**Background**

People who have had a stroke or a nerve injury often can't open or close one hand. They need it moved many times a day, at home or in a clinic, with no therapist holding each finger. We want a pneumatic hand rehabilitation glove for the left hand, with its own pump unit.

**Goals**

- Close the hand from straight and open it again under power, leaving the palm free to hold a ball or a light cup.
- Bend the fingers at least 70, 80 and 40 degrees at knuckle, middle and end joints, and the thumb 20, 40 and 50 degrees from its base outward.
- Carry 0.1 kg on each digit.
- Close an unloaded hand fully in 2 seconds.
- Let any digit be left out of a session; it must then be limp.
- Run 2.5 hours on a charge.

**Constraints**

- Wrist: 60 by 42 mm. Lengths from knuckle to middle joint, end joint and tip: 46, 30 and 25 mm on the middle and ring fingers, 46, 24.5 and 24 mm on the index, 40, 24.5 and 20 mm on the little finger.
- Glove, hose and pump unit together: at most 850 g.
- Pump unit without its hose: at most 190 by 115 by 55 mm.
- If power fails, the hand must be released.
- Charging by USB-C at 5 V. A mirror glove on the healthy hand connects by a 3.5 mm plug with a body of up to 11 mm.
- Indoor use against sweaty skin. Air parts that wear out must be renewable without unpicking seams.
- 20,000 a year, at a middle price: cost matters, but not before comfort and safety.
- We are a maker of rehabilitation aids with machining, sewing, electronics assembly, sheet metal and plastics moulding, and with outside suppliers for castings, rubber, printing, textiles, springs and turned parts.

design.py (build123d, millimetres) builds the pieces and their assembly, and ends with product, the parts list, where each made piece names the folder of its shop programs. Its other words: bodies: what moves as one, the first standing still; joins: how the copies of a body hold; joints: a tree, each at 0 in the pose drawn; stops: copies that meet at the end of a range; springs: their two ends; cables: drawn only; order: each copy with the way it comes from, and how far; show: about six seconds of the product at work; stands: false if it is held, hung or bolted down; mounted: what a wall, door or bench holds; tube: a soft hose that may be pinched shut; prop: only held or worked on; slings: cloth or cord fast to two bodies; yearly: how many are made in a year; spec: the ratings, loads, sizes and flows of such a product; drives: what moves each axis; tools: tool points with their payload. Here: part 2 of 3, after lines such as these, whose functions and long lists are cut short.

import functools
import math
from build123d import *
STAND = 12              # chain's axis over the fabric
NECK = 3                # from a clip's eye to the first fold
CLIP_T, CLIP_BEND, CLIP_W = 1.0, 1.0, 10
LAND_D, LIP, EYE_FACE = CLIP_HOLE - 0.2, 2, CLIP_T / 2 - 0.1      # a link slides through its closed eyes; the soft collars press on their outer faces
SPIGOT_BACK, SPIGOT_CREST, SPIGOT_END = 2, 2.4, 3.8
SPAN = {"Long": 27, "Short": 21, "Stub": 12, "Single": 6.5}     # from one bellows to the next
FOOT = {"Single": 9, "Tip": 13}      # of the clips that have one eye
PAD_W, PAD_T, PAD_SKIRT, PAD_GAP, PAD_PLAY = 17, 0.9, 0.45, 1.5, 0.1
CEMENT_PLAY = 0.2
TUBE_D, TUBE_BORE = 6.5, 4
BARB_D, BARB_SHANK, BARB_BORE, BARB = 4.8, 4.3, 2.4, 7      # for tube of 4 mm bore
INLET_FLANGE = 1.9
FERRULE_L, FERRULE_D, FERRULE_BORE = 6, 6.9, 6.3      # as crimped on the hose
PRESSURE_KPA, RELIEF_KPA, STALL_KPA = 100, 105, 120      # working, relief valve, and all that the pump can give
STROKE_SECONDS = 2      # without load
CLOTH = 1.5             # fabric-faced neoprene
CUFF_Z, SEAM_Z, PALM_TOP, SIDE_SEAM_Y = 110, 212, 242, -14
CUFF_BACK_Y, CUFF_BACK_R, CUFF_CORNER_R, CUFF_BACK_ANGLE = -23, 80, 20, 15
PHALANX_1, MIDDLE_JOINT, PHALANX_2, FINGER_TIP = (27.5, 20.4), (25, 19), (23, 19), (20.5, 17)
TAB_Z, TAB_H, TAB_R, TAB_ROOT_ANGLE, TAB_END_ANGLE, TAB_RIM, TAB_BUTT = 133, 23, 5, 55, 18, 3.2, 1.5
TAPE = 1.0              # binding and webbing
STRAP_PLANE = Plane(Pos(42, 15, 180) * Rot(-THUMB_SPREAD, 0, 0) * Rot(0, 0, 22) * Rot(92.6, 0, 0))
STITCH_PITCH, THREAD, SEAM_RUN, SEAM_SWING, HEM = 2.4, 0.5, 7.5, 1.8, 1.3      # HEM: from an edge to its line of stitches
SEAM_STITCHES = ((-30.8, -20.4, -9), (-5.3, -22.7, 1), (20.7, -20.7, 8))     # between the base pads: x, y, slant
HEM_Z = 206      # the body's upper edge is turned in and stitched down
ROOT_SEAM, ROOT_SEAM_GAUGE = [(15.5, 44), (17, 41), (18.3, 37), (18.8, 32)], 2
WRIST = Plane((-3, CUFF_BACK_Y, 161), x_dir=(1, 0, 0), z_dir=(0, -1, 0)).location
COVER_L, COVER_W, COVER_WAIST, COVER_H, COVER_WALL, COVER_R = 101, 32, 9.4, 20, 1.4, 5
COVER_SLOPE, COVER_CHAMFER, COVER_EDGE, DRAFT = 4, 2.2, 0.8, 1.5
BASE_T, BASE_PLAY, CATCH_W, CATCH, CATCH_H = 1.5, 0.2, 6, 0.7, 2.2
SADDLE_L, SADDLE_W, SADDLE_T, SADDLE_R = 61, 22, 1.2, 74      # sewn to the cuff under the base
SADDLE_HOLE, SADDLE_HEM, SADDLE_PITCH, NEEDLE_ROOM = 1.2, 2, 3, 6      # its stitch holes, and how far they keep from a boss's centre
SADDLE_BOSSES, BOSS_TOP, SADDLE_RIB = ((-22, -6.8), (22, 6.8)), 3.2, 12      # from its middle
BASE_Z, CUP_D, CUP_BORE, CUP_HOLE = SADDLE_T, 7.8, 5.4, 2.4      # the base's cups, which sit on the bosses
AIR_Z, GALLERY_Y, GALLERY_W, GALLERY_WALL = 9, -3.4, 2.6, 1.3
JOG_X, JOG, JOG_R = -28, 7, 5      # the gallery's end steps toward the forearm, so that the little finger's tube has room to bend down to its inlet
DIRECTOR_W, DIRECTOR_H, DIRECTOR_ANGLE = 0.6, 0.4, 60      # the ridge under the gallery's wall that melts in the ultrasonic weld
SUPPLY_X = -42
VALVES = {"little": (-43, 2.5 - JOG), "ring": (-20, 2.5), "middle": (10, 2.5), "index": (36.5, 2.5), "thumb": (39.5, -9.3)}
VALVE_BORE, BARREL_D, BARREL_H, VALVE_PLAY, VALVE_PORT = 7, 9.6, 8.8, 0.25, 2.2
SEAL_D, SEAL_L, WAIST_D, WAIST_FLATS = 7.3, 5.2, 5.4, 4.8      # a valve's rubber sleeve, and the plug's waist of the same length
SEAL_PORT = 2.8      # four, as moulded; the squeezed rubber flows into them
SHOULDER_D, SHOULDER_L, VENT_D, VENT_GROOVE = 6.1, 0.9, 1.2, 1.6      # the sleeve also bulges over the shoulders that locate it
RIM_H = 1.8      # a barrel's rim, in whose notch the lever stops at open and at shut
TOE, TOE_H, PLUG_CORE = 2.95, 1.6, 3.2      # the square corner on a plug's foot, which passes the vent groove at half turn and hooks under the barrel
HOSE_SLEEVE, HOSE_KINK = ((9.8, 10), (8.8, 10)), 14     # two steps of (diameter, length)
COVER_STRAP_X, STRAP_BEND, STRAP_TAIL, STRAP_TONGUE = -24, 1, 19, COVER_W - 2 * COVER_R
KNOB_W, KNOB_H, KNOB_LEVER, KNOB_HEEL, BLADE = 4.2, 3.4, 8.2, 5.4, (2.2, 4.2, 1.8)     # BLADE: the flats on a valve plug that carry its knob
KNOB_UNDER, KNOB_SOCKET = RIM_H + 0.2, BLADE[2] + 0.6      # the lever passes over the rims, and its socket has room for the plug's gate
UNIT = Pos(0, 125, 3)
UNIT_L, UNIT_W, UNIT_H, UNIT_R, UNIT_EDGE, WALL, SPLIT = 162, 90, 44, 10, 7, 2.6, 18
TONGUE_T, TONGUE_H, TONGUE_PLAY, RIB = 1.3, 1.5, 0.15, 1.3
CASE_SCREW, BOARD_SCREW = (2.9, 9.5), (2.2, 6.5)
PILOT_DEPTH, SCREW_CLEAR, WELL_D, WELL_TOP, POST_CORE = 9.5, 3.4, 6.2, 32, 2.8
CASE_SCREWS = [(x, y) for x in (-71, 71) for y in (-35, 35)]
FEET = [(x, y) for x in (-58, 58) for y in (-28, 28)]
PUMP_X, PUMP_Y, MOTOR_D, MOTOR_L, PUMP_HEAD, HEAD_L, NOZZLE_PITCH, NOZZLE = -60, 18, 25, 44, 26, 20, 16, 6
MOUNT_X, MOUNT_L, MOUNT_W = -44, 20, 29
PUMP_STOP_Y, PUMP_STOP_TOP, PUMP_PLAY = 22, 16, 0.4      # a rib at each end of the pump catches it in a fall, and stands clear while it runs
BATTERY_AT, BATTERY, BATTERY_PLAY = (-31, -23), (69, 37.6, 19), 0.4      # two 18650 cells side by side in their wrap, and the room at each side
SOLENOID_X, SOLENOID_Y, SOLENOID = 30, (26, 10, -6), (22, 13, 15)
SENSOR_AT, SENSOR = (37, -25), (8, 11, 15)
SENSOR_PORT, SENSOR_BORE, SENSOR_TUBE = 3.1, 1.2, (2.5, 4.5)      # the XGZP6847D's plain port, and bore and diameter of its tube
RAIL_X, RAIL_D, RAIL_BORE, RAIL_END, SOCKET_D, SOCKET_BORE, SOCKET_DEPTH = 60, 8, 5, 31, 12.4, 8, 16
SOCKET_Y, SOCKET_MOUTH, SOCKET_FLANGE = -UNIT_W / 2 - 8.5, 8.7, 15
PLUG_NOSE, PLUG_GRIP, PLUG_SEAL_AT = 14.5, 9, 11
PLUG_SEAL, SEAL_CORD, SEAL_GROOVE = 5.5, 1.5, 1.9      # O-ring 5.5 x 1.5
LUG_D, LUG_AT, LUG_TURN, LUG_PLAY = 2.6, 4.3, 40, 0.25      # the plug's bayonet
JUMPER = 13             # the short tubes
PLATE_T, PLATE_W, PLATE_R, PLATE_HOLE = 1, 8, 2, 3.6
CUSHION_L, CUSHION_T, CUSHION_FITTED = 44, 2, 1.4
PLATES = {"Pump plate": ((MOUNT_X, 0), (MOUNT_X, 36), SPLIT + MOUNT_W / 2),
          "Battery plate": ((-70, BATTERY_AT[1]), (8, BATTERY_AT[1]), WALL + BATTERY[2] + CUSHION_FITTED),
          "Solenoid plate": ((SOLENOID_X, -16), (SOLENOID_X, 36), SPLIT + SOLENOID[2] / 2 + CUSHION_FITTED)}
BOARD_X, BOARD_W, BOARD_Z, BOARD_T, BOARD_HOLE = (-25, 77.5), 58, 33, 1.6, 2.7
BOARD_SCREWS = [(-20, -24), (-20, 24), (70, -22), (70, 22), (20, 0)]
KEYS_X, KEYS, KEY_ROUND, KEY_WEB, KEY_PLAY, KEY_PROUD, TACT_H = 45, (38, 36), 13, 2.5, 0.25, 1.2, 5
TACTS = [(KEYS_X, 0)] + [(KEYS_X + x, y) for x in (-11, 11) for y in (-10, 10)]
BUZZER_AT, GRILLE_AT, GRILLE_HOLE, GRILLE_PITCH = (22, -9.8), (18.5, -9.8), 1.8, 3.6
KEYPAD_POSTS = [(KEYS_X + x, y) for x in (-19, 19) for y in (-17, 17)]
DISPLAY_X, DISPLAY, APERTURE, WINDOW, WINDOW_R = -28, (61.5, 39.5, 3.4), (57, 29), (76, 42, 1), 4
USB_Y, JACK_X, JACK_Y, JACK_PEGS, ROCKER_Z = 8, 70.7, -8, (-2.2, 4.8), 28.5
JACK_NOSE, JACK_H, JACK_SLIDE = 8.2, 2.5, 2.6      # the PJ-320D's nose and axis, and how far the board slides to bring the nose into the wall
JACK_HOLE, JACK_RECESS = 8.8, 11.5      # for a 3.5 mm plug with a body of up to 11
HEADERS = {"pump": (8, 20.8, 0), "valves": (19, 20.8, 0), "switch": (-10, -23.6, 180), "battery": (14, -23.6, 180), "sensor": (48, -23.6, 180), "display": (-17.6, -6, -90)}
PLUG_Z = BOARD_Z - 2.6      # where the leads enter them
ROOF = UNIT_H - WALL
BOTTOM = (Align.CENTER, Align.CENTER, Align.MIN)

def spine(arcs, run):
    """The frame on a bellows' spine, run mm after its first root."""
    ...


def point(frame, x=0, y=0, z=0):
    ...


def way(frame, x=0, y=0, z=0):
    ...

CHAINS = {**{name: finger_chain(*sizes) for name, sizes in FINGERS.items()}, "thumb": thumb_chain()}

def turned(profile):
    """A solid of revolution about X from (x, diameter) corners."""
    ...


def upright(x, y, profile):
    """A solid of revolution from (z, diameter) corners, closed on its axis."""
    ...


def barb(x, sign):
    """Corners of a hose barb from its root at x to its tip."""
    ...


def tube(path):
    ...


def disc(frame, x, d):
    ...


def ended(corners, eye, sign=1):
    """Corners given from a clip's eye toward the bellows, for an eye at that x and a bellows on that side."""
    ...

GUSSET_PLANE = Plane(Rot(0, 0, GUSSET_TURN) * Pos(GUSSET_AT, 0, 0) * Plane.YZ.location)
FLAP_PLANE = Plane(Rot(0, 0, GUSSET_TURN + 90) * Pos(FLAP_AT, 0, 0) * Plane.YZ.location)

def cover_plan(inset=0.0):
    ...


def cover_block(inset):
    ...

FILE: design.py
def gallery_y(x):
    return GALLERY_Y - JOG * (x < JOG_X)


PORTS = [(x, 1) for x, y in VALVES.values() if y > gallery_y(x)] + [(SUPPLY_X, -1), (VALVES["thumb"][0], -1)]


def cover_notches():
    with BuildPart() as part:
        for x, side in PORTS:
            with BuildSketch(Plane.XZ.offset(-side * COVER_W * 3 / 8)):
                with Locations((x, AIR_Z)):
                    Circle(TUBE_D / 2 + 0.3)
                    Polygon((-TUBE_D / 2 - 0.8, -AIR_Z), (TUBE_D / 2 + 0.8, -AIR_Z), (TUBE_D / 2 + 0.3, 0), (-TUBE_D / 2 - 0.3, 0), align=None)
            extrude(amount=COVER_W * 3 / 8 - 1, both=True)
    return part.part


def catch_window(side, reach=4):
    with BuildPart() as part:
        with Locations((side * (COVER_L / 2 - COVER_WALL - 0.5 + reach / 2), 0, BASE_Z + BASE_T + 0.2)):
            Box(reach, CATCH_W + 0.6, CATCH_H)
    return part.part


def make_wrist_cover():
    """It snaps over the base, and a pull on its strap lifts it off the five finger valves."""
    outer, cuts = cover_block(0), [cover_block(COVER_WALL), cover_notches(), catch_window(-1), catch_window(1)]
    with BuildPart() as part:
        add(outer)
        fillet(part.edges().filter_by(lambda edge: edge.bounding_box().min.Z > COVER_H / 2), COVER_EDGE)
        add(cuts, mode=Mode.SUBTRACT)
    return part.part


def gallery_plan(wall=0.0):
    left, right = SUPPLY_X - 1.5, VALVES["thumb"][0] + 1.5
    with BuildLine() as middle:
        FilletPolyline(*[(x, gallery_y(x)) for x in (left, JOG_X - JOG, JOG_X, right)], radius=JOG_R)
    with BuildSketch() as plan:
        SlotArc(middle.wire(), GALLERY_W + 2 * wall)
    return plan.sketch


SADDLE = Pos(-WRIST.position.X, GALLERY_Y, 0)


def cuff_round(lift=0.0):
    with BuildPart() as part:
        with Locations(Pos(0, 0, -SADDLE_R) * Rot(90, 0, 0)):
            Cylinder(SADDLE_R + lift, COVER_L)
    return part.part


def make_cuff_saddle():
    """The wrist block's footing: it follows the cuff, and is sewn on all round while the cloth lies open. Two bosses and their ribs carry the base."""
    under, over, low = cuff_round(), cuff_round(SADDLE_T), -SADDLE_L / 6
    with BuildSketch() as plan:
        RectangleRounded(SADDLE_L, SADDLE_W, SADDLE_HEM)
        run, width = SADDLE_L - 2 * SADDLE_HEM, SADDLE_W - 2 * SADDLE_HEM
        holes = [*GridLocations(SADDLE_PITCH, width, run // SADDLE_PITCH + 1, 2), *GridLocations(run, SADDLE_PITCH, 2, width // SADDLE_PITCH - 1)]
        with Locations(*[hole for hole in holes if all((hole.position - Vector(at)).length > NEEDLE_ROOM for at in SADDLE_BOSSES)]):
            Circle(SADDLE_HOLE / 2, mode=Mode.SUBTRACT)
    bosses = [boss(x, y, low, BOSS_TOP, BOARD_SCREW[1] - BASE_T + 0.5, BOARD_SCREW) for x, y in SADDLE_BOSSES]
    with BuildPart() as part:
        extrude(plan.sketch, low, both=True)
        add(over, mode=Mode.INTERSECT)
        with BuildSketch(Plane.XY.offset(BASE_Z)):
            with Locations(*[(x, y - math.copysign(SADDLE_RIB / 2 + 1, y)) for x, y in SADDLE_BOSSES]):
                Rectangle(SADDLE_T - 0.2, SADDLE_RIB - 2)
        extrude(amount=low, taper=-1)
        add(bosses)
        add(under, mode=Mode.SUBTRACT)
    return part.part


def cups(d, top):
    return [SADDLE * upright(x, y, [(BASE_Z, d + 0.2), (top, d)]) for x, y in SADDLE_BOSSES]


def make_cover_base():
    """The manifold's floor: two cups are screwed onto the saddle's bosses, and a catch at each end, ramped both ways, holds the cover."""
    plan, gallery, tip = cover_plan(COVER_WALL + BASE_PLAY), gallery_plan(-0.05), COVER_L / 2 - COVER_WALL + CATCH
    outside, inside = cups(CUP_D, BOSS_TOP + BASE_T), cups(CUP_BORE, BOSS_TOP)
    director = gallery_plan((GALLERY_WALL + DIRECTOR_W) / 2) - gallery_plan((GALLERY_WALL - DIRECTOR_W) / 2)
    with BuildPart() as part:
        extrude(Pos(0, 0, BASE_Z) * plan, BASE_T)
        extrude(Pos(0, 0, BASE_Z + BASE_T) * director, DIRECTOR_H, taper=DIRECTOR_ANGLE / 2)
        extrude(Pos(0, 0, BASE_Z + BASE_T) * gallery, 0.8, taper=5)      # the tongue that the manifold is welded over
        with BuildSketch(Plane.XZ):
            with Locations((tip, BASE_Z + BASE_T)):
                Polygon((-2.4, -1), (-1, -1), (0, 0), (0, 0.3), (-CATCH - 0.1, 1.3), (-2.4, 1.3), align=None)
            mirror(about=Plane.YZ)
        extrude(amount=CATCH_W / 2, both=True)
        add(outside)
        add(inside, mode=Mode.SUBTRACT)
        with Locations(*[SADDLE * Pos(x, y, BOSS_TOP) for x, y in SADDLE_BOSSES]):
            Hole(CUP_HOLE / 2)
    return part.part


def port_root(side, x=0):
    """Where the barbs leave the manifold, toward the fingers (1) or the forearm (-1)."""
    return VALVES["index" if side > 0 else "thumb"][1] + side * BARREL_D / 2 - JOG * (side > 0 and x < JOG_X)


def valve_frame(digit):
    """On a valve's axis at the height of its ports, Y toward its digit."""
    x, y = VALVES[digit]
    return Pos(x, y, AIR_Z) * Rot(0, 0, 180 * (y < gallery_y(x)))


def knob_frame(digit):
    """On top of the barrel. The index's lever points away from the thumb's."""
    return valve_frame(digit) * Pos(0, 0, BARREL_H / 2) * Rot(0, 0, 180 * (digit == "index"))


def port_bores(side, past=1):
    with BuildPart() as part:
        for x in [x for x, s in PORTS if s == side]:
            with BuildSketch(Plane((x, gallery_y(x) + side, AIR_Z), z_dir=(0, side, 0))):
                Circle(BARB_BORE / 2 - 0.15)
            extrude(amount=abs(port_root(side, x) - gallery_y(x)) + BARB + past, taper=-0.55)
    return part.part


def valve_seats():
    """Each bore tapers one way, so that no parting line runs from port to port. A groove between the ports, open at both ends, is the vent."""
    end = BARREL_H / 2
    bore = upright(0, 0, [(-end, VALVE_BORE - 0.07), (end, VALVE_BORE + 0.1), (end + 0.6, SEAL_D + 0.05), (end + RIM_H, SEAL_D + 0.1)])
    vent = upright(-VALVE_BORE / 2, 0, [(-end, VENT_GROOVE), (end + RIM_H, VENT_GROOVE + 0.2)])
    with BuildPart() as seat:
        add([bore, vent])
    return [valve_frame(digit) * seat.part for digit in VALVES]


def make_manifold():
    """A gallery, open below until the base is welded on, with five valve barrels and six barbs."""
    floor, outside, inside = BASE_Z + BASE_T, gallery_plan(GALLERY_WALL), gallery_plan()
    stubs = [Pos(x, gallery_y(x), AIR_Z) * Rot(0, 0, 90 * side) * turned([(0, 0), (0, BARB_SHANK), *barb(reach, 1)[1:], (reach + BARB, 0)])
             for x, side in PORTS for reach in [abs(port_root(side, x) - gallery_y(x))]]
    end = BARREL_H / 2
    barrel = [upright(x, 0, [(-end, d - 0.2), (0, d), (end + RIM_H, d - 0.2)]) for x, d in ((0, BARREL_D), (-VALVE_BORE / 2, VENT_GROOVE + 2.2))]
    run = gallery_y(SUPPLY_X) - port_root(-1)
    stubs.append(Pos(SUPPLY_X, gallery_y(SUPPLY_X), AIR_Z) * Rot(0, 0, -90) * turned([(0, 0), (0, BARB_D + 1), (run - 0.5, BARB_D + 1), (run, BARB_SHANK - 0.2), (run, 0)]))
    bores = [port_bores(1), port_bores(-1), *valve_seats()]
    with BuildPart() as part:
        for height in (floor - AIR_Z, 2 + GALLERY_WALL):
            extrude(Pos(0, 0, AIR_Z) * outside, height, taper=1)
        add(stubs)
        with Locations(*map(valve_frame, VALVES)):
            add(barrel)
        extrude(Pos(0, 0, floor) * inside, AIR_Z + 2 - floor, taper=1, mode=Mode.SUBTRACT)
        add(bores, mode=Mode.SUBTRACT)
        with Locations(*[knob_frame(digit) * Pos(-KNOB_W / 2, KNOB_W / 2) for digit in VALVES]):
            Box(KNOB_LEVER, KNOB_LEVER, RIM_H, align=(Align.MIN, Align.MAX, Align.MIN), mode=Mode.SUBTRACT)
    return part.part


def seal_groove(at, d, root):
    return [(at - SEAL_GROOVE / 2, d), (at - SEAL_GROOVE / 2, root), (at + SEAL_GROOVE / 2, root), (at + SEAL_GROOVE / 2, d)]


def plug_waist(tight=0.0):
    with BuildSketch() as waist:
        Circle((WAIST_D - tight) / 2)
        Rectangle(WAIST_FLATS - tight, WAIST_FLATS - tight, mode=Mode.INTERSECT)
    return waist.sketch


def vent_pin(length):
    """The branch of a valve's T bore."""
    with BuildPart() as part:
        with BuildSketch(Plane.YZ.offset(VALVE_PORT / 2 - 0.3)):
            Circle(VENT_D / 2)
        extrude(amount=length)
    return part.part


def foot_pin(length):
    return upright(0, 0, [(-SEAL_L / 2 - length, PLUG_CORE + length / 30), (-SEAL_L / 2 - 0.5, PLUG_CORE)])


def make_valve_plug():
    """A three-way plug. Open, it joins supply and digit; a quarter turn on, it shuts the supply off and lets the digit's air out to the room.
    It carries only its sleeve's friction, and at half turn it pulls out upward with sleeve and lever."""
    d, top, waist, pins = VALVE_BORE - VALVE_PLAY, BARREL_H / 2 + 0.15, plug_waist(), [vent_pin(VALVE_BORE), foot_pin(BARREL_H)]
    shoulder, foot = [(SEAL_L / 2, SHOULDER_D), (SEAL_L / 2 + SHOULDER_L - 0.1, SHOULDER_D), (SEAL_L / 2 + SHOULDER_L, d)], -top - TOE_H
    ends = [upright(0, 0, [*ended(shoulder, 0, -1), (-top, d), (-top - 0.4, SHOULDER_D), (foot, SHOULDER_D - 0.3)]), upright(0, 0, [*shoulder, (top, d)])]
    with BuildPart() as part:
        extrude(waist, SEAL_L / 2, both=True)
        add(ends)
        with Locations((0, 0, foot)):
            Box(TOE, TOE, TOE_H, align=(Align.MAX, Align.MIN, Align.MIN))
        with Locations((0, 0, top)):
            Box(*BLADE, align=BOTTOM)
        chamfer(part.edges().group_by(Axis.Z)[-1], 0.3)
        Cylinder(VALVE_PORT / 2, 2 * d, rotation=(90, 0, 0), mode=Mode.SUBTRACT)
        add(pins, mode=Mode.SUBTRACT)
    return part.part


def make_valve_seal():
    """50 Shore A, and alike any way round. It goes dry onto a degreased plug, which it must not slip on; only then is its outside given silicone grease.
    Squeezed by 15 to 20%, it fills three quarters of its room in the barrel, and seals port from port and both from the air."""
    bore = plug_waist(0.1)
    with BuildPart() as part:
        Cylinder(SEAL_D / 2, SEAL_L)
        chamfer(part.edges().filter_by(GeomType.CIRCLE), 0.25)
        extrude(bore, SEAL_L, both=True, mode=Mode.SUBTRACT)
        with Locations(Rot(90, 0, 0), Rot(0, 90, 0)):
            Cylinder(SEAL_PORT / 2, SEAL_D + 1, mode=Mode.SUBTRACT)
    return part.part


def make_valve_knob():
    """A lever that a fingertip turns with about 4 N. It lies along the tube when the valve is open, and its heel meets the barrel's rim at both ends."""
    hub = (VALVE_BORE - VALVE_PLAY) / 2
    with BuildPart() as part:
        with BuildSketch():
            Circle(hub)
            Rectangle(KNOB_W, KNOB_HEEL, align=(Align.CENTER, Align.MAX))
        extrude(amount=KNOB_UNDER)
        with BuildSketch(Plane.XY.offset(KNOB_UNDER)):
            Circle(hub)
            with Locations((0, (KNOB_W / 2 - KNOB_LEVER) / 2)):
                SlotOverall(KNOB_LEVER + KNOB_W / 2, KNOB_W, rotation=90)
        extrude(amount=KNOB_H - KNOB_UNDER)
        fillet(part.edges().group_by(Axis.Z)[-1], 0.4)
        Box(BLADE[0] + CEMENT_PLAY, BLADE[1] + CEMENT_PLAY, KNOB_SOCKET, align=BOTTOM, mode=Mode.SUBTRACT)
    return part.part


def make_plug_seal():
    with BuildPart() as part:
        Torus((PLUG_SEAL + SEAL_CORD) / 2, SEAL_CORD / 2)
    return part.part


def make_cover_strap():
    """Webbing over the cover's little-finger end; its loose tongue is the grip that pulls the cover off."""
    plan, wall = cover_plan(0.3), -COVER_L / 2
    with BuildPart() as part:
        extrude(Pos(0, 0, COVER_H) * plan, TAPE)
        split(bisect_by=Plane.YZ.offset(COVER_STRAP_X), keep=Keep.BOTTOM)
        split(bisect_by=Plane.YZ.offset(wall + STRAP_BEND + 0.5), keep=Keep.TOP)
        with BuildSketch(Plane.XZ) as side:
            with Locations((wall, COVER_H)):
                Polygon((0, -STRAP_TAIL), (0, 0), (COVER_R, 0), (COVER_R, TAPE), (-TAPE, TAPE), (-TAPE, -STRAP_TAIL), align=None)
            for out in (0, TAPE):
                fillet(side.vertices().sort_by_distance((wall - out, COVER_H + out))[0], STRAP_BEND + out)
        extrude(amount=STRAP_TONGUE / 2, both=True)
    return part.part


def hose_sleeve_path(past=0.0):
    """Straight out of the cover, then kinked toward the thumb's side."""
    kink = spine(((4, HOSE_KINK),), math.inf)
    start = Pos(HOSE_SLEEVE[0][1] - NECK, 0, 0)
    return [Pos(-past, 0, 0), start * spine((), 0), start * kink, start * kink * Pos(HOSE_SLEEVE[1][1] - 4 + past, 0, 0)]


def hose_sleeve_bore(past=1):
    with BuildPart() as part:
        loft([disc(frame, 0, TUBE_D - 0.5) for frame in hose_sleeve_path(past)], ruled=True)
    return part.part


def hose_sleeve_skin():
    (a, b, c, d), (wide, _), (slim, _) = hose_sleeve_path(), *HOSE_SLEEVE
    with BuildPart() as part:
        loft([disc(a, 0, wide - 1), disc(a, 0.6, wide), disc(b, -0.6, wide), disc(b, 0, slim), disc(c, 0, slim), disc(d, -0.5, slim - 0.3), disc(d, 0, slim - 0.8)], ruled=True)
    return part.part


def make_hose_sleeve():
    skin, bore = hose_sleeve_skin(), hose_sleeve_bore()
    with BuildPart() as part:
        add(skin)
        add(bore, mode=Mode.SUBTRACT)
    return part.part


def sleeve_frame(x):
    return WRIST * Plane((x, -COVER_W / 2 - 0.6, AIR_Z), x_dir=(0, -1, 0), z_dir=(-1, 0, 0)).location


def inlet_run(name):
    """The straight end of a tube on a chain's barb."""
    frame = CHAINS[name]["inlet"] * Pos(-INLET_FLANGE - 0.1, 0, 0)
    return Edge.make_line(point(frame, -BARB), frame.position)


def joined(first, corners, final, lead=None):
    """A run of tube between two straight ends, rounded at each corner as widely as there is room for."""
    start, end = first[-1] @ 1, final @ 0
    lead = lead or (end - start).length / 4
    corners, path = [start - (first[-1] % 1) * lead, start + (first[-1] % 1) * lead, *map(Vector, corners), end - (final % 0) * lead, end + (final % 0) * lead], list(first)
    for a, b, c in zip(corners, corners[1:], corners[2:]):
        room, into, away = 0.48 * min((b - a).length, (c - b).length), (b - a).normalized(), (c - b).normalized()
        path += [Edge.make_line(path[-1] @ 1, b - into * room), Edge.make_tangent_arc(b - into * room, into, b + away * room)]
    return [*path, Edge.make_line(path[-1] @ 1, final @ 1)]


def two_arcs(first, final, share):
    """From one straight end to the other in two tangent arcs, of which the first takes that share of the way."""
    start, end, heading = first @ 1, final @ 0, (first % 1) * share + (final % 0) * (1 - share)
    chord, ahead = (end - start).length, (end - start).dot(heading)
    leads = chord ** 2 / (ahead + math.sqrt(ahead ** 2 + (1 - heading.length ** 2) * chord ** 2))
    a, b = start + (first % 1) * leads * share, end - (final % 0) * leads * (1 - share)
    meet = a + (b - a) * share
    return [Edge.make_tangent_arc(start, first % 1, meet), Edge.make_tangent_arc(meet, b - a, end)]


def finger_tube(name):
    """From barb to barb, in the widest bends that there is room for."""
    x = VALVES[name][0]
    start = port_root(1, x) + 0.3
    first, final = Edge.make_line(point(WRIST, x, start, AIR_Z), point(WRIST, x, start + BARB, AIR_Z)), inlet_run(name)
    bends = max((two_arcs(first, final, k / 50) for k in range(10, 41)), key=lambda arcs: min(arc.radius for arc in arcs))
    return tube([first, *bends, final])


def make_little_tube():
    return finger_tube("little")


def make_ring_tube():
    return finger_tube("ring")


def make_middle_tube():
    return finger_tube("middle")


def make_index_tube():
    return finger_tube("index")


def through_sleeve(x):
    _, b, c, d = [sleeve_frame(x) * frame for frame in hose_sleeve_path()]
    return [Edge.make_line(point(WRIST, x, port_root(-1) - 0.3, AIR_Z), b.position), Edge.make_tangent_arc(b.position, way(b, 1), c.position), Edge.make_line(c.position, d.position)]


THUMB_LOOP = [(47.5, -31, 86), (42, -26, 36), (33, 30, 36), (32, 22, 78)]
HOSE_RUN = [(-37.5, -3, 92), (-32, 28, 76), (-50, 50, 3.3), (-104, 76, 3.3), (-104, 190, 3.3), (108, 190, 3.3), (112, 80, 3.3), (112, 30, 8), (72, 28, 19)]


def make_thumb_hose():
    return tube(joined(through_sleeve(VALVES["thumb"][0]), THUMB_LOOP, inlet_run("thumb"), 12))


def make_supply_hose():
    end = SOCKET_Y - PLUG_GRIP - 0.1
    return tube(joined(through_sleeve(SUPPLY_X), HOSE_RUN, Edge.make_line(point(UNIT, RAIL_X, end - BARB, SPLIT), point(UNIT, RAIL_X, end, SPLIT)), 12))


# ================================================================ pump unit
def tub(side, inset=0.0):
    """The case below (side -1) or above (side 1) its parting plane."""
    with BuildPart() as part:
        with BuildSketch(Plane.XY.offset(SPLIT)):
            RectangleRounded(UNIT_L - 2 * inset, UNIT_W - 2 * inset, UNIT_R - inset)
        extrude(amount=UNIT_H - SPLIT - inset if side > 0 else inset - SPLIT, taper=DRAFT)
        fillet(part.edges().group_by(Axis.Z)[-1 if side > 0 else 0], UNIT_EDGE - inset)
    return part.part


def tongue(play=0.0):
    with BuildPart() as part:
        for inset, taper, mode in ((WALL - TONGUE_T - play, 1, Mode.ADD), (WALL + 4 * play, 0, Mode.SUBTRACT)):
            with BuildSketch(Plane.XY.offset(SPLIT)):
                RectangleRounded(UNIT_L - 2 * inset, UNIT_W - 2 * inset, UNIT_R - inset)
            extrude(amount=TONGUE_H + 2 * play, taper=taper, mode=mode)
    return part.part


def boss(x, y, root, top, depth, screw=CASE_SCREW):
    """A drafted screw boss from a wall at height root to its face at top, with its pilot hole."""
    up, d, pilot = math.copysign(1, top - root), screw[0] + 2.9, round(0.78 * screw[0], 1)
    return upright(x, y, [(root - 0.3 * up, d + abs(top - root) / 30), (top, d), (top, pilot + 0.6), (top - 0.4 * up, pilot + 0.05), (top - depth * up, pilot - 0.15)])


def rib(x, y, length, width, top):
    """A rib on the floor, half a degree of draft a side."""
    with BuildPart() as part:
        with BuildSketch(Plane.XY.offset(WALL - 0.3)):
            with Locations((x, y)):
                Rectangle(length, width)
        extrude(amount=top - WALL + 0.3, taper=0.6)
    return part.part


def socket_seat():
    with BuildPart() as part:
        with Locations(Pos(RAIL_X, -UNIT_W / 2, SPLIT) * Rot(90, 0, 0)):
            Cylinder(SOCKET_D / 2 + 0.1, 3 * WALL)
    return part.part


def wells(grown=0.0):
    """Cored from below: the wells of the case screws, and the hollows of the plates' posts."""
    return ([upright(x, y, [(0, WELL_D + 0.8 + grown), (WELL_TOP - 2 + grown / 2, WELL_D + grown)]) for x, y in CASE_SCREWS],
            [upright(*at, [(0, POST_CORE + z / 40 + grown), (z - PILOT_DEPTH - 1.6 + grown / 2, POST_CORE + grown)]) for a, b, z in PLATES.values() for at in (a, b)])

def make_lower_shell():
    (bx, by), seat, thick = BATTERY_AT, SPLIT - SOLENOID[2] / 2, RIB + 0.3
    outer, room = tub(-1), tub(-1, WALL)
    stops = ((WALL - 0.3 - UNIT_L / 2, PUMP_X - PUMP_PLAY), (PUMP_X + MOTOR_L + HEAD_L + PUMP_PLAY, SOLENOID_X - (SOLENOID[0] + thick) / 2))
    inside = [tongue(), *[upright(x, y, [(WALL - 0.3, WELL_D + 3.6), (WELL_TOP, WELL_D + 2.8)]) for x, y in CASE_SCREWS],
              *[boss(*at, WALL, z, PILOT_DEPTH) for a, b, z in PLATES.values() for at in (a, b)],
              *[rib(MOUNT_X + dx, PUMP_Y, thick, MOUNT_W - 4, SPLIT - MOUNT_W / 2) for dx in (-6, 6)],                      # under the pump's mount
              *[rib(MOUNT_X + s * (MOUNT_L + thick + 0.1) / 2, PUMP_Y + dy, thick, 4, 8) for s in (-1, 1) for dy in (-12, 12)],
              *[rib((a + b) / 2, PUMP_STOP_Y, b - a, thick, PUMP_STOP_TOP) for a, b in stops],      # from the end wall to the motor, and from the head to a solenoid's rib
              *[rib(bx + dx, by + (BATTERY[1] + thick) / 2 + BATTERY_PLAY, 8, thick, 14) for dx in (-26, 6)],                       # beside the battery
              *[rib(bx + s * (BATTERY[0] + thick + 0.4) / 2, by + 10, thick, 8, 12) for s in (-1, 1)],
              *[rib(SOLENOID_X + dx, SOLENOID_Y[1], thick, 45, seat) for dx in (-7, 7)],                                    # under the solenoids
              *[rib(SOLENOID_X, y + NOZZLE_PITCH / 2, 6, 2.8, seat + 4) for y in SOLENOID_Y[1:]],
              *[rib(SOLENOID_X + s * (SOLENOID[0] + thick + 0.1) / 2, y, thick, 8, seat + 3) for s in (-1, 1) for y in SOLENOID_Y],
              *[rib(PLATES[name][1][0], UNIT_W / 2 - 4.4, 3, 4.2, SPLIT) for name in ("Pump plate", "Solenoid plate")],      # from a post to the wall
              *[rib(SENSOR_AT[0] + s * (SENSOR[0] + thick) / 2, SENSOR_AT[1], thick, 6, seat + 4.5) for s in (-1, 1)],      # round the sensor
              *[rib(SENSOR_AT[0], SENSOR_AT[1] + s * (SENSOR[1] + thick) / 2, 4, thick, seat + 4.5) for s in (-1, 1)],
              rib(*SENSOR_AT, thick, SENSOR[1] + 1, SPLIT - SENSOR[2] / 2), rib(RAIL_X, PUMP_Y, 8, thick, SPLIT - RAIL_D / 2)]
    holes = [socket_seat(), *sum(wells(), []), *[upright(x, y, [(WELL_TOP - 3, SCREW_CLEAR), (WELL_TOP, SCREW_CLEAR)]) for x, y in CASE_SCREWS]]
    with BuildPart() as part:
        add(outer)
        add(room, mode=Mode.SUBTRACT)
        add(inside)
        add(holes, mode=Mode.SUBTRACT)
        with Locations((RAIL_X, -UNIT_W / 2, SPLIT)):
            Box(SOCKET_D + 4, 3 * WALL, TONGUE_H, align=BOTTOM, mode=Mode.SUBTRACT)
    return part.part


def key_outlines(play=0.0):
    with BuildSketch() as keys:
        RectangleRounded(KEYS[0] + 2 * play, KEYS[1] + 2 * play, 9 + play)
        Rectangle(KEY_WEB - 2 * play, UNIT_W, mode=Mode.SUBTRACT)
        Rectangle(UNIT_W, KEY_WEB - 2 * play, mode=Mode.SUBTRACT)
        Circle(KEY_ROUND / 2 + KEY_WEB - play, mode=Mode.SUBTRACT)
        fillet([v for v in keys.vertices() if min(abs(v.X), abs(v.Y)) < KEY_WEB], 1 + play)
        Circle(KEY_ROUND / 2 + play)
    return keys.sketch


def end_openings(side, reach=6):
    """For the power switch at the left end; at the right for a USB-C plug's overmould, and for a 3.5 mm plug, whose shoulder reaches the jack's nose."""
    start, floor, jack = UNIT_L / 2 - 4.7, JACK_X + JACK_NOSE - 0.1, (JACK_Y, BOARD_Z + BOARD_T + JACK_H)
    with BuildPart() as part:
        with BuildSketch(Plane.YZ.offset(side * start)):
            if side < 0:
                with Locations((0, ROCKER_Z)):
                    Rectangle(19.2, 13)
            else:
                with Locations((USB_Y, BOARD_Z + BOARD_T + 1.6)):
                    SlotOverall(12.8, 7)
                with Locations(jack):
                    Circle(JACK_HOLE / 2)
        extrude(amount=side * reach)
        if side > 0:
            with BuildSketch(Plane.YZ.offset(floor)):
                with Locations(jack):
                    Circle(JACK_RECESS / 2)
            extrude(amount=start + reach - floor)
    return part.part


def make_upper_shell():
    outer, cuts = tub(1), [tub(1, WALL), tongue(TONGUE_PLAY), socket_seat(), end_openings(-1), end_openings(1)]
    bosses = [boss(x, y, ROOF, top, ROOF - top, screw) for spots, top, screw in ((CASE_SCREWS, WELL_TOP, CASE_SCREW), (BOARD_SCREWS, BOARD_Z + BOARD_T, BOARD_SCREW)) for x, y in spots]
    keys = Pos(KEYS_X, 0, ROOF) * key_outlines(KEY_PLAY)
    with BuildPart() as part:
        add(outer)
        add(cuts, mode=Mode.SUBTRACT)
        add(bosses)
        extrude(keys, WALL, mode=Mode.SUBTRACT)
        with BuildSketch(Plane.XY.offset(ROOF)):      # the buzzer's grille, through which the pump also breathes
            with Locations(GRILLE_AT):
                Circle(GRILLE_HOLE / 2)
                with PolarLocations(GRILLE_PITCH, 6):
                    Circle(GRILLE_HOLE / 2)
        extrude(amount=WALL, mode=Mode.SUBTRACT)
        for (length, width), radius, depth in (((WINDOW[0] + 0.4, WINDOW[1] + 0.4), WINDOW_R + 0.2, WINDOW[2]), (APERTURE, 1, WALL)):
            with BuildSketch(Plane.XY.offset(UNIT_H)):
                with Locations((DISPLAY_X, 0)):
                    RectangleRounded(length, width, radius)
            extrude(amount=-depth, mode=Mode.SUBTRACT)
    return part.part


def make_display_window():
    with BuildPart() as part:
        with BuildSketch():
            RectangleRounded(*WINDOW[:2], WINDOW_R)
        extrude(amount=WINDOW[2])
    return part.part


def make_keypad():
    """Five keys on a mat that four posts hold against the roof; a pip under each key meets its switch."""
    keys, board, mat = Pos(KEYS_X, 0, ROOF) * key_outlines(), BOARD_Z + BOARD_T, 0.8
    with BuildPart() as part:
        with BuildSketch(Plane.XY.offset(ROOF)):
            with Locations((KEYS_X, 0)):
                RectangleRounded(KEYS[0] + 5, KEYS[1] + 4, 3)
        extrude(amount=-mat)
        extrude(keys, WALL + KEY_PROUD, taper=2)
        for spots, foot in ((TACTS, board + TACT_H + KEY_PLAY + 0.05), (KEYPAD_POSTS, board)):
            with Locations(*[(x, y, foot) for x, y in spots]):
                Cone(1.5, 1.8, ROOF - mat - foot, align=BOTTOM)
    return part.part


def make_control_board():
    with BuildPart() as part:
        with BuildSketch():
            with Locations((sum(BOARD_X) / 2, 0)):
                Rectangle(BOARD_X[1] - BOARD_X[0], BOARD_W)
            with Locations(*BOARD_SCREWS):
                Circle(BOARD_HOLE / 2, mode=Mode.SUBTRACT)
            with Locations(*[(JACK_X + x, JACK_Y) for x in JACK_PEGS]):
                Circle(0.75, mode=Mode.SUBTRACT)
        extrude(amount=BOARD_T)
    return part.part


def plate_pitch(name):
    return math.dist(*PLATES[name][:2])


def retaining_plate(name):
    with BuildPart() as part:
        with BuildSketch():
            RectangleRounded(PLATE_W, plate_pitch(name) + 7, PLATE_R)
            with GridLocations(0, plate_pitch(name), 1, 2):
                Circle(PLATE_HOLE / 2, mode=Mode.SUBTRACT)
        extrude(amount=PLATE_T)
    return part.part


def make_pump_plate():
    return retaining_plate("Pump plate")


def make_battery_plate():
    return retaining_plate("Battery plate")


def make_solenoid_plate():
    return retaining_plate("Solenoid plate")


def make_pump_mount():
    """A rubber sleeve round the motor, which keeps its hum out of the case."""
    with BuildPart() as part:
        with BuildSketch(Plane.YZ):
            RectangleRounded(MOUNT_W, MOUNT_W + 0.4, 3)
            Circle(MOTOR_D / 2 - 0.2, mode=Mode.SUBTRACT)
        extrude(amount=MOUNT_L / 2, both=True)
    return part.part


def nozzle():
    return turned([(0, BARB_SHANK), (NOZZLE - 2.5, BARB_SHANK), (NOZZLE - 2.3, BARB_D), (NOZZLE, BARB_SHANK), (NOZZLE, BARB_BORE), (0, BARB_BORE)])


def make_air_pump():
    port = nozzle()
    with BuildPart() as part:
        with BuildSketch(Plane.YZ):
            Circle(MOTOR_D / 2)
        extrude(amount=MOTOR_L)
        chamfer(part.edges().group_by(Axis.X)[0], 1)
        with BuildSketch(Plane.YZ.offset(MOTOR_L)):
            RectangleRounded(PUMP_HEAD, PUMP_HEAD, 5)
        extrude(amount=HEAD_L)
        with Locations(*[(MOTOR_L + HEAD_L, s * NOZZLE_PITCH / 2, 0) for s in (-1, 1)]):
            add(port)
        with Locations(*[(-1.5, 0, s * 8) for s in (-1, 1)]):
            Box(3, 2, 0.5)      # solder tags
    return part.part


def solenoid(ports):
    port = nozzle()
    with BuildPart() as part:
        Box(*SOLENOID)
        chamfer(part.edges().filter_by(Axis.X), 1)
        with Locations(*[Rot(0, 0, a) * Pos(SOLENOID[0] / 2, 0, 0) for a in (0, 180)[:ports]]):
            add(port)
        with Locations((7.5, 0, SOLENOID[2] / 2)):
            Hole(BARB_BORE / 2, 4)      # the port that is open to the room
    return part.part


def make_reversing_valve():
    return solenoid(2)


def make_vent_valve():
    return solenoid(1)


def make_pressure_sensor():
    port = turned([(0, SENSOR_PORT), (NOZZLE, SENSOR_PORT), (NOZZLE, SENSOR_BORE), (0, SENSOR_BORE)])
    with BuildPart() as part:
        Box(*SENSOR)
        with Locations((SENSOR[0] / 2, 0, 0)):
            add(port)
    return part.part


def make_relief_valve():
    return turned([(-4, 0), (-4, RAIL_BORE - 0.5), (-3.5, RAIL_BORE - CEMENT_PLAY), (0, RAIL_BORE - CEMENT_PLAY), (0, RAIL_D), (7, RAIL_D), (8, RAIL_D - 2), (8, 0)])


def make_jumper_tube():
    return turned([(0, TUBE_D), (JUMPER, TUBE_D), (JUMPER, TUBE_BORE), (0, TUBE_BORE)])


def make_sensor_tube():
    bore, d = SENSOR_TUBE
    return turned([(0, d), (JUMPER, d), (JUMPER, bore), (0, bore)])


RAIL_BARBS = [*[(y, BARB_SHANK, BARB_BORE) for y in SOLENOID_Y], (SENSOR_AT[1], SENSOR_PORT, SENSOR_BORE)]      # y, shank, bore
RAIL_FRONT = [(-10, RAIL_BORE - 0.8), (SOCKET_Y + SOCKET_DEPTH + 2, RAIL_BORE), (SOCKET_Y + SOCKET_DEPTH, SOCKET_BORE - 0.1), (SOCKET_Y + 7.5, SOCKET_BORE + 0.08),
              (SOCKET_Y + 6.2, SOCKET_MOUTH), (SOCKET_Y, SOCKET_MOUTH + 0.2)]
RAIL_REAR = [(RAIL_END, RAIL_BORE + 0.6), (RAIL_END - 0.4, RAIL_BORE), (RAIL_END - 3.4, RAIL_BORE), (-10, RAIL_BORE - 0.8)]


def rail_ports(past=1):
    with BuildPart() as part:
        with BuildSketch(Plane.YZ.offset(-1)):
            for y, _, bore in RAIL_BARBS:
                with Locations((y, 0)):
                    Circle(bore / 2 - 0.1)
        extrude(amount=-(RAIL_D / 2 + BARB + past), taper=-0.55)
    return part.part


def make_air_rail():
    """The tee that joins both reversing valves, vent, sensor and relief valve to the hose socket; two flanges hold it in the case's wall."""
    wall = -UNIT_W / 2
    flanges = [(y + dy, d) for y in (wall - 1.9, wall + WALL + 0.25) for dy, d in ((0, SOCKET_D), (0.05, SOCKET_FLANGE), (1.65, SOCKET_FLANGE), (1.7, SOCKET_D))]
    pipe = Rot(0, 0, 90) * turned([(SOCKET_Y, SOCKET_D), *flanges,
                                   (SOCKET_Y + SOCKET_DEPTH + 1, SOCKET_D), (SOCKET_Y + SOCKET_DEPTH + 3, RAIL_D), (RAIL_END, RAIL_D), *RAIL_REAR, *RAIL_FRONT[1:]])
    stub, ports = [(-3, BARB_SHANK), *barb(-RAIL_D / 2, -1)[1:]], rail_ports()
    stubs = [Pos(0, y, 0) * turned([(-3, 0), *[(x, d if shank == BARB_SHANK else shank) for x, d in stub], (stub[-1][0], 0)]) for y, shank, _ in RAIL_BARBS]
    with BuildPart() as part:
        add([pipe, *stubs])
        add(ports, mode=Mode.SUBTRACT)
        half = LUG_D / 2 + LUG_PLAY
        with BuildSketch(*[Plane(Rot(0, a, 0) * Pos(0, SOCKET_Y, 2)) for a in (0, 180)]):      # the bayonet's slots
            Polygon((-half, 0), (half, 0), (half, LUG_AT - half), (SOCKET_D / 2, LUG_AT - half), (SOCKET_D / 2, LUG_AT + half), (-half, LUG_AT + half), align=None)
        extrude(amount=SOCKET_D / 2, mode=Mode.SUBTRACT)
    return part.part


PLUG_BORE = [(PLUG_NOSE, 3.4), (-PLUG_GRIP + 1, 2.9), (-PLUG_GRIP, BARB_BORE), (-PLUG_GRIP - BARB, BARB_BORE)]


def make_hose_plug():
    """Pushed in and turned, its two lugs lock it against the air's thrust."""
    nose = SOCKET_BORE - 0.35
    body = turned(barb(-PLUG_GRIP, -1)[::-1] + [(-PLUG_GRIP + 0.1, 10), (-PLUG_GRIP + 2, 10), (-PLUG_GRIP + 3, nose), (-3, nose), (-2, 11), (-0.05, 11), (0, nose),
                                                *seal_groove(PLUG_SEAL_AT, nose, PLUG_SEAL + 0.15), (PLUG_NOSE - 0.7, nose), (PLUG_NOSE, nose - 1)] + PLUG_BORE)
    with BuildPart() as part:
        add(body)
        with Locations(*[Rot(a, 0, 0) * Pos(LUG_AT, 0, nose / 2 - 0.5) for a in (0, 180)]):
            Cylinder(LUG_D / 2, (SOCKET_D - nose) / 2, align=BOTTOM)
    return part.part


def make_battery():
    with BuildPart() as part:
        with BuildSketch(Plane.YZ):
            SlotOverall(*BATTERY[1:])
        extrude(amount=BATTERY[0] / 2, both=True)
    return part.part


def make_display():
    with BuildPart() as part:
        Box(*DISPLAY, align=BOTTOM)
    return part.part


def make_power_switch():
    with BuildPart() as part:
        Box(21, 15, 2, align=BOTTOM)
        with BuildSketch(Plane.XZ):
            Polygon((-8.3, 2), (8.3, 2), (8.3, 5.1), (-8.3, 3.1), align=None)
        extrude(amount=5, both=True)
        with Locations((0, 0, -11)):
            Box(19, 12.7, 11, align=BOTTOM)
        with BuildSketch(Plane.XZ):
            Polygon((-9.5, -7), (9.5, -7), (10.1, -WALL - 0.1), (-10.1, -WALL - 0.1), align=None)     # snap wings
        extrude(amount=3, both=True)
        with Locations((-3.5, 0, -17), (3.5, 0, -17)):
            Box(0.8, 4.8, 6, align=BOTTOM)
    return part.part


def tapping_screw(d, length):
    head_r, head_h = 0.95 * d, 0.83 * d
    with BuildPart() as part:
        with BuildSketch(Plane.XZ):
            Polygon((0, -length), (d / 10, -length), (d / 2, 0.8 * d - length), (d / 2, 0), (head_r, 0), (head_r, 0.58 * head_h), (0.62 * d, head_h), (0, head_h), align=None)
        revolve(axis=Axis.Z)
        with Locations(*[Pos(0, 0, head_h) * Rot(0, 0, a) for a in (0, 90)]):
            Box(d, d / 4, head_h, mode=Mode.SUBTRACT)
    return part.part


def make_case_screw():
    return tapping_screw(*CASE_SCREW)


def make_board_screw():
    return tapping_screw(*BOARD_SCREW)


def make_saddle_screw():
    return tapping_screw(*BOARD_SCREW)


def make_cushion():
    """Self-adhesive foam under a retaining plate: it takes up the tolerances of cells and valves."""
    with BuildPart() as part:
        with BuildSketch():
            RectangleRounded(PLATE_W, CUSHION_L, PLATE_R)
        extrude(amount=CUSHION_T)
    return part.part


def make_foot():
    with BuildPart() as part:
        with Locations((0, 0, -3)):
            Cone(4.2, 5, 3, align=BOTTOM)
    return part.part


# ================================================================ where each copy goes
places, bodies, joins, joints, stops, slings, springs, drives, flows, tools, order = {}, {"hand": []}, [], [], [], [], [], [], [], [], []


def place(piece, frame=Pos(), body="hand"):
    """Adds a copy of the piece, and gives its name."""
    places.setdefault(piece, []).append(frame)
    name = f"{piece}-{len(places[piece])}"
    bodies.setdefault(body, []).append(name)
    return name


def put(names, direction=None, travel=30, **how):
    names = [names] if isinstance(names, str) else list(names)
    return {"put": names, **({"from": list(direction), "travel": travel} if direction is not None else {}), **how}


def group(name, steps, direction=None, travel=60, **how):
    return [{"group": name, "steps": steps}, put("@" + name, direction, travel, **how)]


def fit_glove():
    """The back of the glove's body, still open at the palm."""
    form, body, gusset, back = place("Hand form"), place("Glove body"), place("Thumb gusset", body="thumb 1"), place("Back panel")
    joins.extend([[gusset, body, "sew"], [back, body, "sew"]])
    order.extend([put(form, (0, 0, 1)), put(body, in_place="wound"), put(gusset, GUSSET_PLANE.z_dir)])


def pocket_name(digit):
    return f"{'Finger' if digit in ('ring', 'middle') else digit.capitalize()} pocket"


def fit_pockets(digit):
    """The three lengths of cloth on a digit's back, one over each joint."""
    (size, _), (_, first), (_, second), _ = CHAINS[digit]["anchors"]
    if digit == "thumb":
        cloth = ["Thumb gusset-1", place("Thumb sleeve", body="thumb 2"), place("Thumb pocket", body="thumb 3")]
        order.extend([put(cloth[1], (0, 0, 1)), put(cloth[2], (1, 0, 0.3)), put("Thumb pocket palm-1", (-1, 0, 0.3))])
    else:
        cloth = [place(f"{size} knuckle sleeve", first, f"{digit} 1"), place("Middle finger sleeve", CHAINS[digit]["bellows"][1][1], f"{digit} 2"), place(pocket_name(digit), second, f"{digit} 3")]
        seam = place(f"{size} finger stitching", first, f"{digit} 1")
        joins.extend([[cloth[0], "Index gusset-1" if digit == "index" else "Back panel-1", "sew"], [seam, cloth[0], "sew"]])
        order.extend([put(cloth[0], way(first, 0, 0, 1)), put(seam, in_place="threaded"), put(cloth[1], way(first, 1)), put(cloth[2], way(second, 1))])
    joins.extend([a, b, "sew"] for a, b in zip(cloth[1:], cloth))
    return cloth


def fit_back():
    gusset = place("Index gusset")
    stitches, hems = ([place(piece, Pos(x, y, z) * Rot(0, 0, slant) * Rot(90, 0, 0)) for x, y, slant in SEAM_STITCHES] for piece, z in (("Seam stitching", SEAM_Z), ("Hem stitching", HEM_Z)))
    stitches += [place(f"{name} stitching") for name in ("Little", "Index", "Little fork", "Ring fork")]
    joins.extend([*[[name, "Back panel-1", "sew"] for name in (gusset, *stitches)], *[[name, "Glove body-1", "sew"] for name in hems]])
    slings.append([gusset, "hand", "index 1"])      # sewn to the back panel and to the index finger's sleeve
    order.extend([put(gusset, (0.5, -0.7, 0.5)), put("Back panel-1", (0, -1, 0.3)), put(stitches + hems, in_place="threaded")])
    saddle = place("Cuff saddle", WRIST * SADDLE)
    joins.append([saddle, "Glove body-1", "sew"])
    order.append(put(saddle, way(WRIST, z=1)))


def links_of(digit):
    return ["hand", *[f"{digit} {k}" for k in (1, 2, 3)]]


def fit_anchors(digit, cloth):
    """A digit's four clips, each sewn down under its pad while the cloth lies open and no chain is in the needle's way."""
    beneath = [["Glove body-1"], cloth[:1], cloth[1:], ["Thumb pocket palm-1"] if digit == "thumb" else cloth[2:]]
    for k, ((size, frame), body) in enumerate(zip(CHAINS[digit]["anchors"], links_of(digit))):
        foot, out = frame * Pos(0, 0, -STAND), way(frame, z=1)
        steel, saddle = place(f"{size} clip", foot, body), place(f"{size} pad", foot, body)
        joins.extend([[saddle, steel, "press"], *[[saddle, under, "sew"] for under in beneath[k]]])
        order.extend([put(steel, out), put(saddle, path=[list(out * 2.6), list(way(frame, y=PAD_W)), list(out * 30)])])


def close_glove():
    """The palm side: loops, pockets, palm, cuff flap and the cuff's binding."""
    for digit, chain in CHAINS.items():
        frame = Pos() if digit == "thumb" else chain["anchors"][2][1]
        inner = place(f"{pocket_name(digit)} palm", frame, f"{digit} 3")
        joins.extend([inner, other, "sew"] for other in POCKETS[digit][1:])
        slings.append([inner, f"{digit} 2", f"{digit} 3"])
        if digit != "thumb":
            start = chain["bellows"][1][1]
            loop = place("Finger loop", start, f"{digit} 1")
            joins.append([loop, POCKETS[digit][0], "sew"])
            order.extend([put(loop, way(start, z=-1), 15), put(inner, way(frame, 1, 0, -0.3))])
    body, flap, palm, binding, edging = "Glove body-1", place("Cuff flap"), place("Palm panel"), place("Cuff binding"), place("Flap binding")
    cuff = Plane((0, CUFF_BACK_Y, TAB_Z), x_dir=(1, 0, 0), z_dir=(0, -1, 0)).location
    tab, rim, seam, tape = place("Cuff tab", cuff), place("Tab binding", cuff), place("Tab stitching", cuff), place("Side tape")
    web, side = place("Web stitching"), place("Side stitching")
    joins.extend([a, b, "sew"] for a, b in ((flap, body), (palm, "Back panel-1"), (palm, body), (palm, flap), (binding, body), (edging, flap), (tab, flap), (rim, tab),
                                            (seam, tab), (tape, body), (tape, palm), (web, palm), (side, palm)))
    joins.append([tab, body, "sew"])      # hook and loop, which the wearer opens
    order.extend([put(flap, FLAP_PLANE.z_dir, 60), *[put(name, in_place="wound") for name in (binding, edging, palm, tape)],
                  put(tab, (-0.3, -1, 0)), put(rim, (-0.3, -1, 0)), put([seam, web, side], in_place="threaded")])


def fit_chain(digit, cloth):
    """Inlet, bellows, links and plug of one digit, with its joints and drives. From base to tip, each stem slides through its closed eyes,
    and the bellows' collars lock it there. Gives its inlet."""
    chain, links, stems, folds = CHAINS[digit], links_of(digit), [], []
    ring = place("Inlet ring", chain["inlet"] * Pos(EYE_FACE, 0, 0))
    order.append(put(ring, way(chain["inlet"], z=1)))
    for k, ((size, frame), body) in enumerate(zip(chain["anchors"], links)):
        stems.append(place(f"{size} {'link' if k else 'inlet'}", frame, body) if k < 3 else place("Tip plug", frame * Rot(0, 0, 180), body))
        through = SPIGOT_END + CLIP_T + (0 if size in FOOT else SPAN[size])
        order.append(put(stems[k], path=[list(way(frame, through if k else -through)), list(way(frame, z=40))]))
        if k < 3:
            piece, start = chain["bellows"][k]
            folds.append(place(piece, start, links[k + 1]))
            off, out = list(way(start, SPIGOT_END)), way(start, z=20) + way(chain["anchors"][k + 1][1], z=20)
            order.append(put(folds[k], path=[off, list(out)]))
    joins.append([ring, stems[0], "press"])
    for k, ((name, drawn, full, torque), (at, axis)) in enumerate(zip(chain["joints"], chain["axes"])):
        joints.append({"name": f"{digit} {name}", "type": "hinge", "on": links[k], "moves": links[k + 1], "at": list(at), "axis": list(axis), "range": [-drawn, full - drawn], "flexes": cloth[k]})
        # Both collars of a bellows grip their spigots alike; as a spring it is seated on the link before it, and it travels with the link after it
        joins.append([folds[k], stems[k + 1], "press"])
        springs.append({"copy": folds[k], "from": [links[k], list(chain["bellows"][k][1].position)], "to": [links[k + 1], list(chain["anchors"][k + 1][1].position)]})
        # The actuator is the bellows; "by" names the stem that it pushes from and the cloth that it moves.
        # A digit's three joints share one chamber and move together
        drives.append({"joint": f"{digit} {name}", "by": [stems[k], cloth[k]], "rated": torque, "peak": round(torque * RELIEF_KPA / PRESSURE_KPA, 2), "speed": full / STROKE_SECONDS, "brake": False})
    tip, palm = chain["anchors"][3][1], next(name for name in bodies[links[3]] if "pocket palm" in name)
    tools.append({"on": palm, "at": list(point(tip, 4, 0, -STAND - FINGER_TIP[1] + 1)), "payload_kg": 0.1})
    flows.append({"of": "air", "bar": PRESSURE_KPA / 100, "in": list(point(WRIST, SUPPLY_X, port_root(-1) - BARB + 1, AIR_Z)), "out": list(point(tip, -NECK - 2)),
                  "open": {f"{digit} valve": 0}, "shut": {f"{digit} valve": 90}, "bore": 2})
    return stems[0]


def crimp(hose, root):
    """A ferrule on the end of a hose, over the barb that points along -X of the frame at its root."""
    ferrule = place("Hose ferrule", root * Pos(-FERRULE_L - 0.5, 0, 0))
    joins.append([ferrule, hose, "crimp"])
    return put(ferrule, along=hose)


def fit_wrist(inlets):
    """Manifold, finger valves, tubes and cover."""
    base, manifold, cover, strap = (place(piece, WRIST) for piece in ("Cover base", "Manifold", "Wrist cover", "Cover strap"))
    out = way(WRIST, z=1)
    steps = [put(manifold), put(base, -out)]
    for digit in VALVES:
        body, frame = f"{digit} valve", WRIST * valve_frame(digit)
        plug, seal = place("Valve plug", frame, body), place("Valve seal", frame, body)
        knob = place("Valve knob", WRIST * knob_frame(digit) * Pos(0, 0, 0.15), body)
        joins.extend([[knob, plug, "glue"], [seal, plug, "press"]])
        joints.append({"name": body, "type": "hinge", "on": "hand", "moves": body, "at": list(frame.position), "axis": list(out), "range": [0, 90], "holds_by": [seal, manifold]})
        stops.extend({"joint": body, "at": angle, "between": [knob, manifold]} for angle in (0, 90))
        steps += group(body, [put(plug), put(seal, out), put(knob, out)], out, turn={"at": list(frame.position), "axis": list(out), "angle": 45})
    joins.extend([[manifold, base, "weld"], [cover, base, "snap"], [strap, cover, "glue"]])
    for digit, stem in inlets.items():
        branch = place("Thumb hose" if digit == "thumb" else f"{digit.capitalize()} tube")
        joins.extend([[branch, manifold, "press"], [branch, stem, "press"]])
        if digit != "thumb":
            order.append(put(branch, path=[list(way(CHAINS[digit]["inlet"], -BARB - 0.5)), list(out * 30)]))
    order.extend(group("manifold", steps, path=[list(out * (BOSS_TOP - BASE_Z + 0.1)), [0, 0, -BARB - JOG - 0.5], list(out * 40)]))
    order.append(put([place("Saddle screw", WRIST * SADDLE * Pos(x, y, BOSS_TOP + BASE_T)) for x, y in SADDLE_BOSSES], out))
    joins.append([place("Supply hose"), manifold, "press"])
    order.extend([put(["Supply hose-1", "Thumb hose-1"], in_place="threaded"), crimp("Thumb hose-1", CHAINS["thumb"]["inlet"] * Pos(-INLET_FLANGE, 0, 0)),
                  crimp("Supply hose-1", UNIT * Pos(RAIL_X, SOCKET_Y - PLUG_GRIP, SPLIT) * Rot(0, 0, 90))])
    for hose, x in (("Supply hose-1", SUPPLY_X), ("Thumb hose-1", VALVES["thumb"][0])):
        sleeve = place("Hose sleeve", sleeve_frame(x))      # it grips the ferrule, which takes the pull, and keeps the hose from kinking there
        joins.append([sleeve, hose, "press"])
        order.extend([put(sleeve, along=hose), crimp(hose, WRIST * Pos(x, port_root(-1), AIR_Z) * Rot(0, 0, 90))])
    band, hooks = place("Thumb strap", STRAP_PLANE.location), place("Hook patch", STRAP_PLANE.location)
    joins.extend([[band, "Thumb sleeve-1", "sew"], [hooks, band, "sew"]])
    joins.append([hooks, "Glove body-1", "sew"])      # hook and loop, which the wearer opens
    face = STRAP_PLANE.offset(CLOTH).location
    seams = [place("Edge stitching", face), place("Patch stitching", face), *[place("Root stitching", face * Pos(x, 0, 0)) for x in (0, ROOT_SEAM_GAUGE)]]
    joins.extend([seam, band, "sew"] for seam in seams)
    slings.append([band, "hand", "thumb 2"])
    order.extend([put(hooks, STRAP_PLANE.x_dir), put(band, (1, 0, 0), 60), put(seams, in_place="threaded"), put(cover, out)])
    hem = place("Strap stitching", WRIST * Pos(COVER_STRAP_X - HEM, 0, COVER_H + TAPE))
    joins.append([hem, strap, "sew"])
    order.extend(group("strap", [put(strap), put(hem, in_place="threaded")], (-1, -1, 0), 30))


def fit_pump_unit():
    up, down, right, left = (0, 0, 1), (0, 0, -1), (1, 0, 0), (-1, 0, 0)

    def at(piece, x=0, y=0, z=0, turn=(0, 0, 0)):
        return place(piece, UNIT * Pos(x, y, z) * Rot(*turn))

    lower, upper, keypad, board = at("Lower shell"), at("Upper shell"), at("Keypad"), at("Control board", z=BOARD_Z)
    pump, mount = at("Air pump", PUMP_X, PUMP_Y, SPLIT), at("Pump mount", MOUNT_X, PUMP_Y, SPLIT)
    rail, relief = at("Air rail", RAIL_X, 0, SPLIT), at("Relief valve", RAIL_X, RAIL_END, SPLIT, (0, 0, 90))
    units = [at(piece, SOLENOID_X, y, SPLIT) for piece, y in zip(("Reversing valve", "Reversing valve", "Vent valve"), SOLENOID_Y)] + [at("Pressure sensor", *SENSOR_AT, SPLIT)]
    to_rail = [at(piece, SOLENOID_X + SOLENOID[0] / 2 + 1, y, SPLIT) for piece, (y, _, _) in zip(["Jumper tube"] * 3 + ["Sensor tube"], RAIL_BARBS)]
    to_pump = [at("Jumper tube", PUMP_X + MOTOR_L + HEAD_L + 1, y, SPLIT) for y in SOLENOID_Y[:2]]
    joins.extend([t, end, "press"] for tubes, common in ((to_rail, rail), (to_pump, pump)) for t, unit in zip(tubes, units) for end in (unit, common))
    battery, display, window = at("Battery", *BATTERY_AT, WALL + BATTERY[2] / 2), at("Display", DISPLAY_X, 0, ROOF - DISPLAY[2]), at("Display window", DISPLAY_X, 0, UNIT_H - WINDOW[2])
    switch = at("Power switch", -UNIT_L / 2 + (ROCKER_Z - SPLIT) * math.tan(math.radians(DRAFT)), 0, ROCKER_Z, (0, DRAFT - 90, 90))
    plates = [at(name, (a[0] + b[0]) / 2, (a[1] + b[1]) / 2, z, (0, 0, 90 * (a[1] == b[1]))) for name, (a, b, z) in PLATES.items()]
    cushions = [place("Cushion", places[name][0] * Pos(0, 0, -CUSHION_T)) for name in ("Battery plate", "Solenoid plate")]
    joins.extend([cushion, plate, "glue"] for cushion, plate in zip(cushions, plates[1:]))
    plate_screws = [at("Case screw", *spot, z + PLATE_T) for a, b, z in PLATES.values() for spot in (a, b)]
    board_screws = [at("Board screw", x, y, BOARD_Z, (180, 0, 0)) for x, y in BOARD_SCREWS]
    case_screws = [at("Case screw", x, y, WELL_TOP - 2, (180, 0, 0)) for x, y in CASE_SCREWS]
    feet = [at("Foot", x, y) for x, y in FEET]
    plug, seal = at("Hose plug", RAIL_X, SOCKET_Y, SPLIT, (0, LUG_TURN, 90)), at("Plug seal", RAIL_X, SOCKET_Y + PLUG_SEAL_AT, SPLIT, (90, 0, 0))
    joins.extend([[mount, pump, "press"], [relief, rail, "glue"], [units[-1], lower, "glue"], [display, upper, "glue"], [window, upper, "glue"], [switch, upper, "snap"],
                  ["Supply hose-1", plug, "press"], *[[foot, lower, "glue"] for foot in feet]])
    joins.append([seal, rail, "press"])      # the O-ring's friction only keeps the bayonet from turning, and a hand undoes it
    air = [put(rail), put(relief, (0, 1, 0)), put(to_rail, left), put(units, left), put(to_pump, left), put(pump, left), put(mount, left, 50)]
    lid = [put(upper), put(window, up), put(switch, left), put([display, keypad], down), put(board, path=[[-JACK_SLIDE, 0, 0], [0, 0, -30]]), put(board_screws, down)]
    unlock = {"at": list(point(UNIT, RAIL_X, SOCKET_Y, SPLIT)), "axis": [0, 1, 0], "angle": -LUG_TURN}
    order[:0] = group("pump unit", [put(lower), *group("air circuit", air, up), put(battery, up), put(cushions, up), put(plates, up), put(plate_screws, up), *group("lid", lid, up),
                                    put(case_screws, down), put(feet, down), *group("plug", [put(plug), put(seal, (0, 1, 0))], (0, -1, 0), turn=unlock)])


def lead(header, pin, colour, route, d=1.1):
    """One insulated core, from its terminal along the route into the plug on a header; pin is its offset along the header."""
    x, y, turn = HEADERS[header]
    plug = Pos(x, y, PLUG_Z) * Rot(0, 0, turn)
    points = [*map(Vector, route), point(plug, pin, -11), point(plug, pin, -0.5)]
    ways = [points[1] - points[0], *[(b - a).normalized() + (c - b).normalized() for a, b, c in zip(points, points[1:-2], points[2:])], *[way(plug, y=1)] * 2]
    return {"d": d, "finish": f"{colour} plastic", "through": [["hand", list(point(UNIT, *p)), list(w.normalized())] for p, w in zip(points, ways)]}
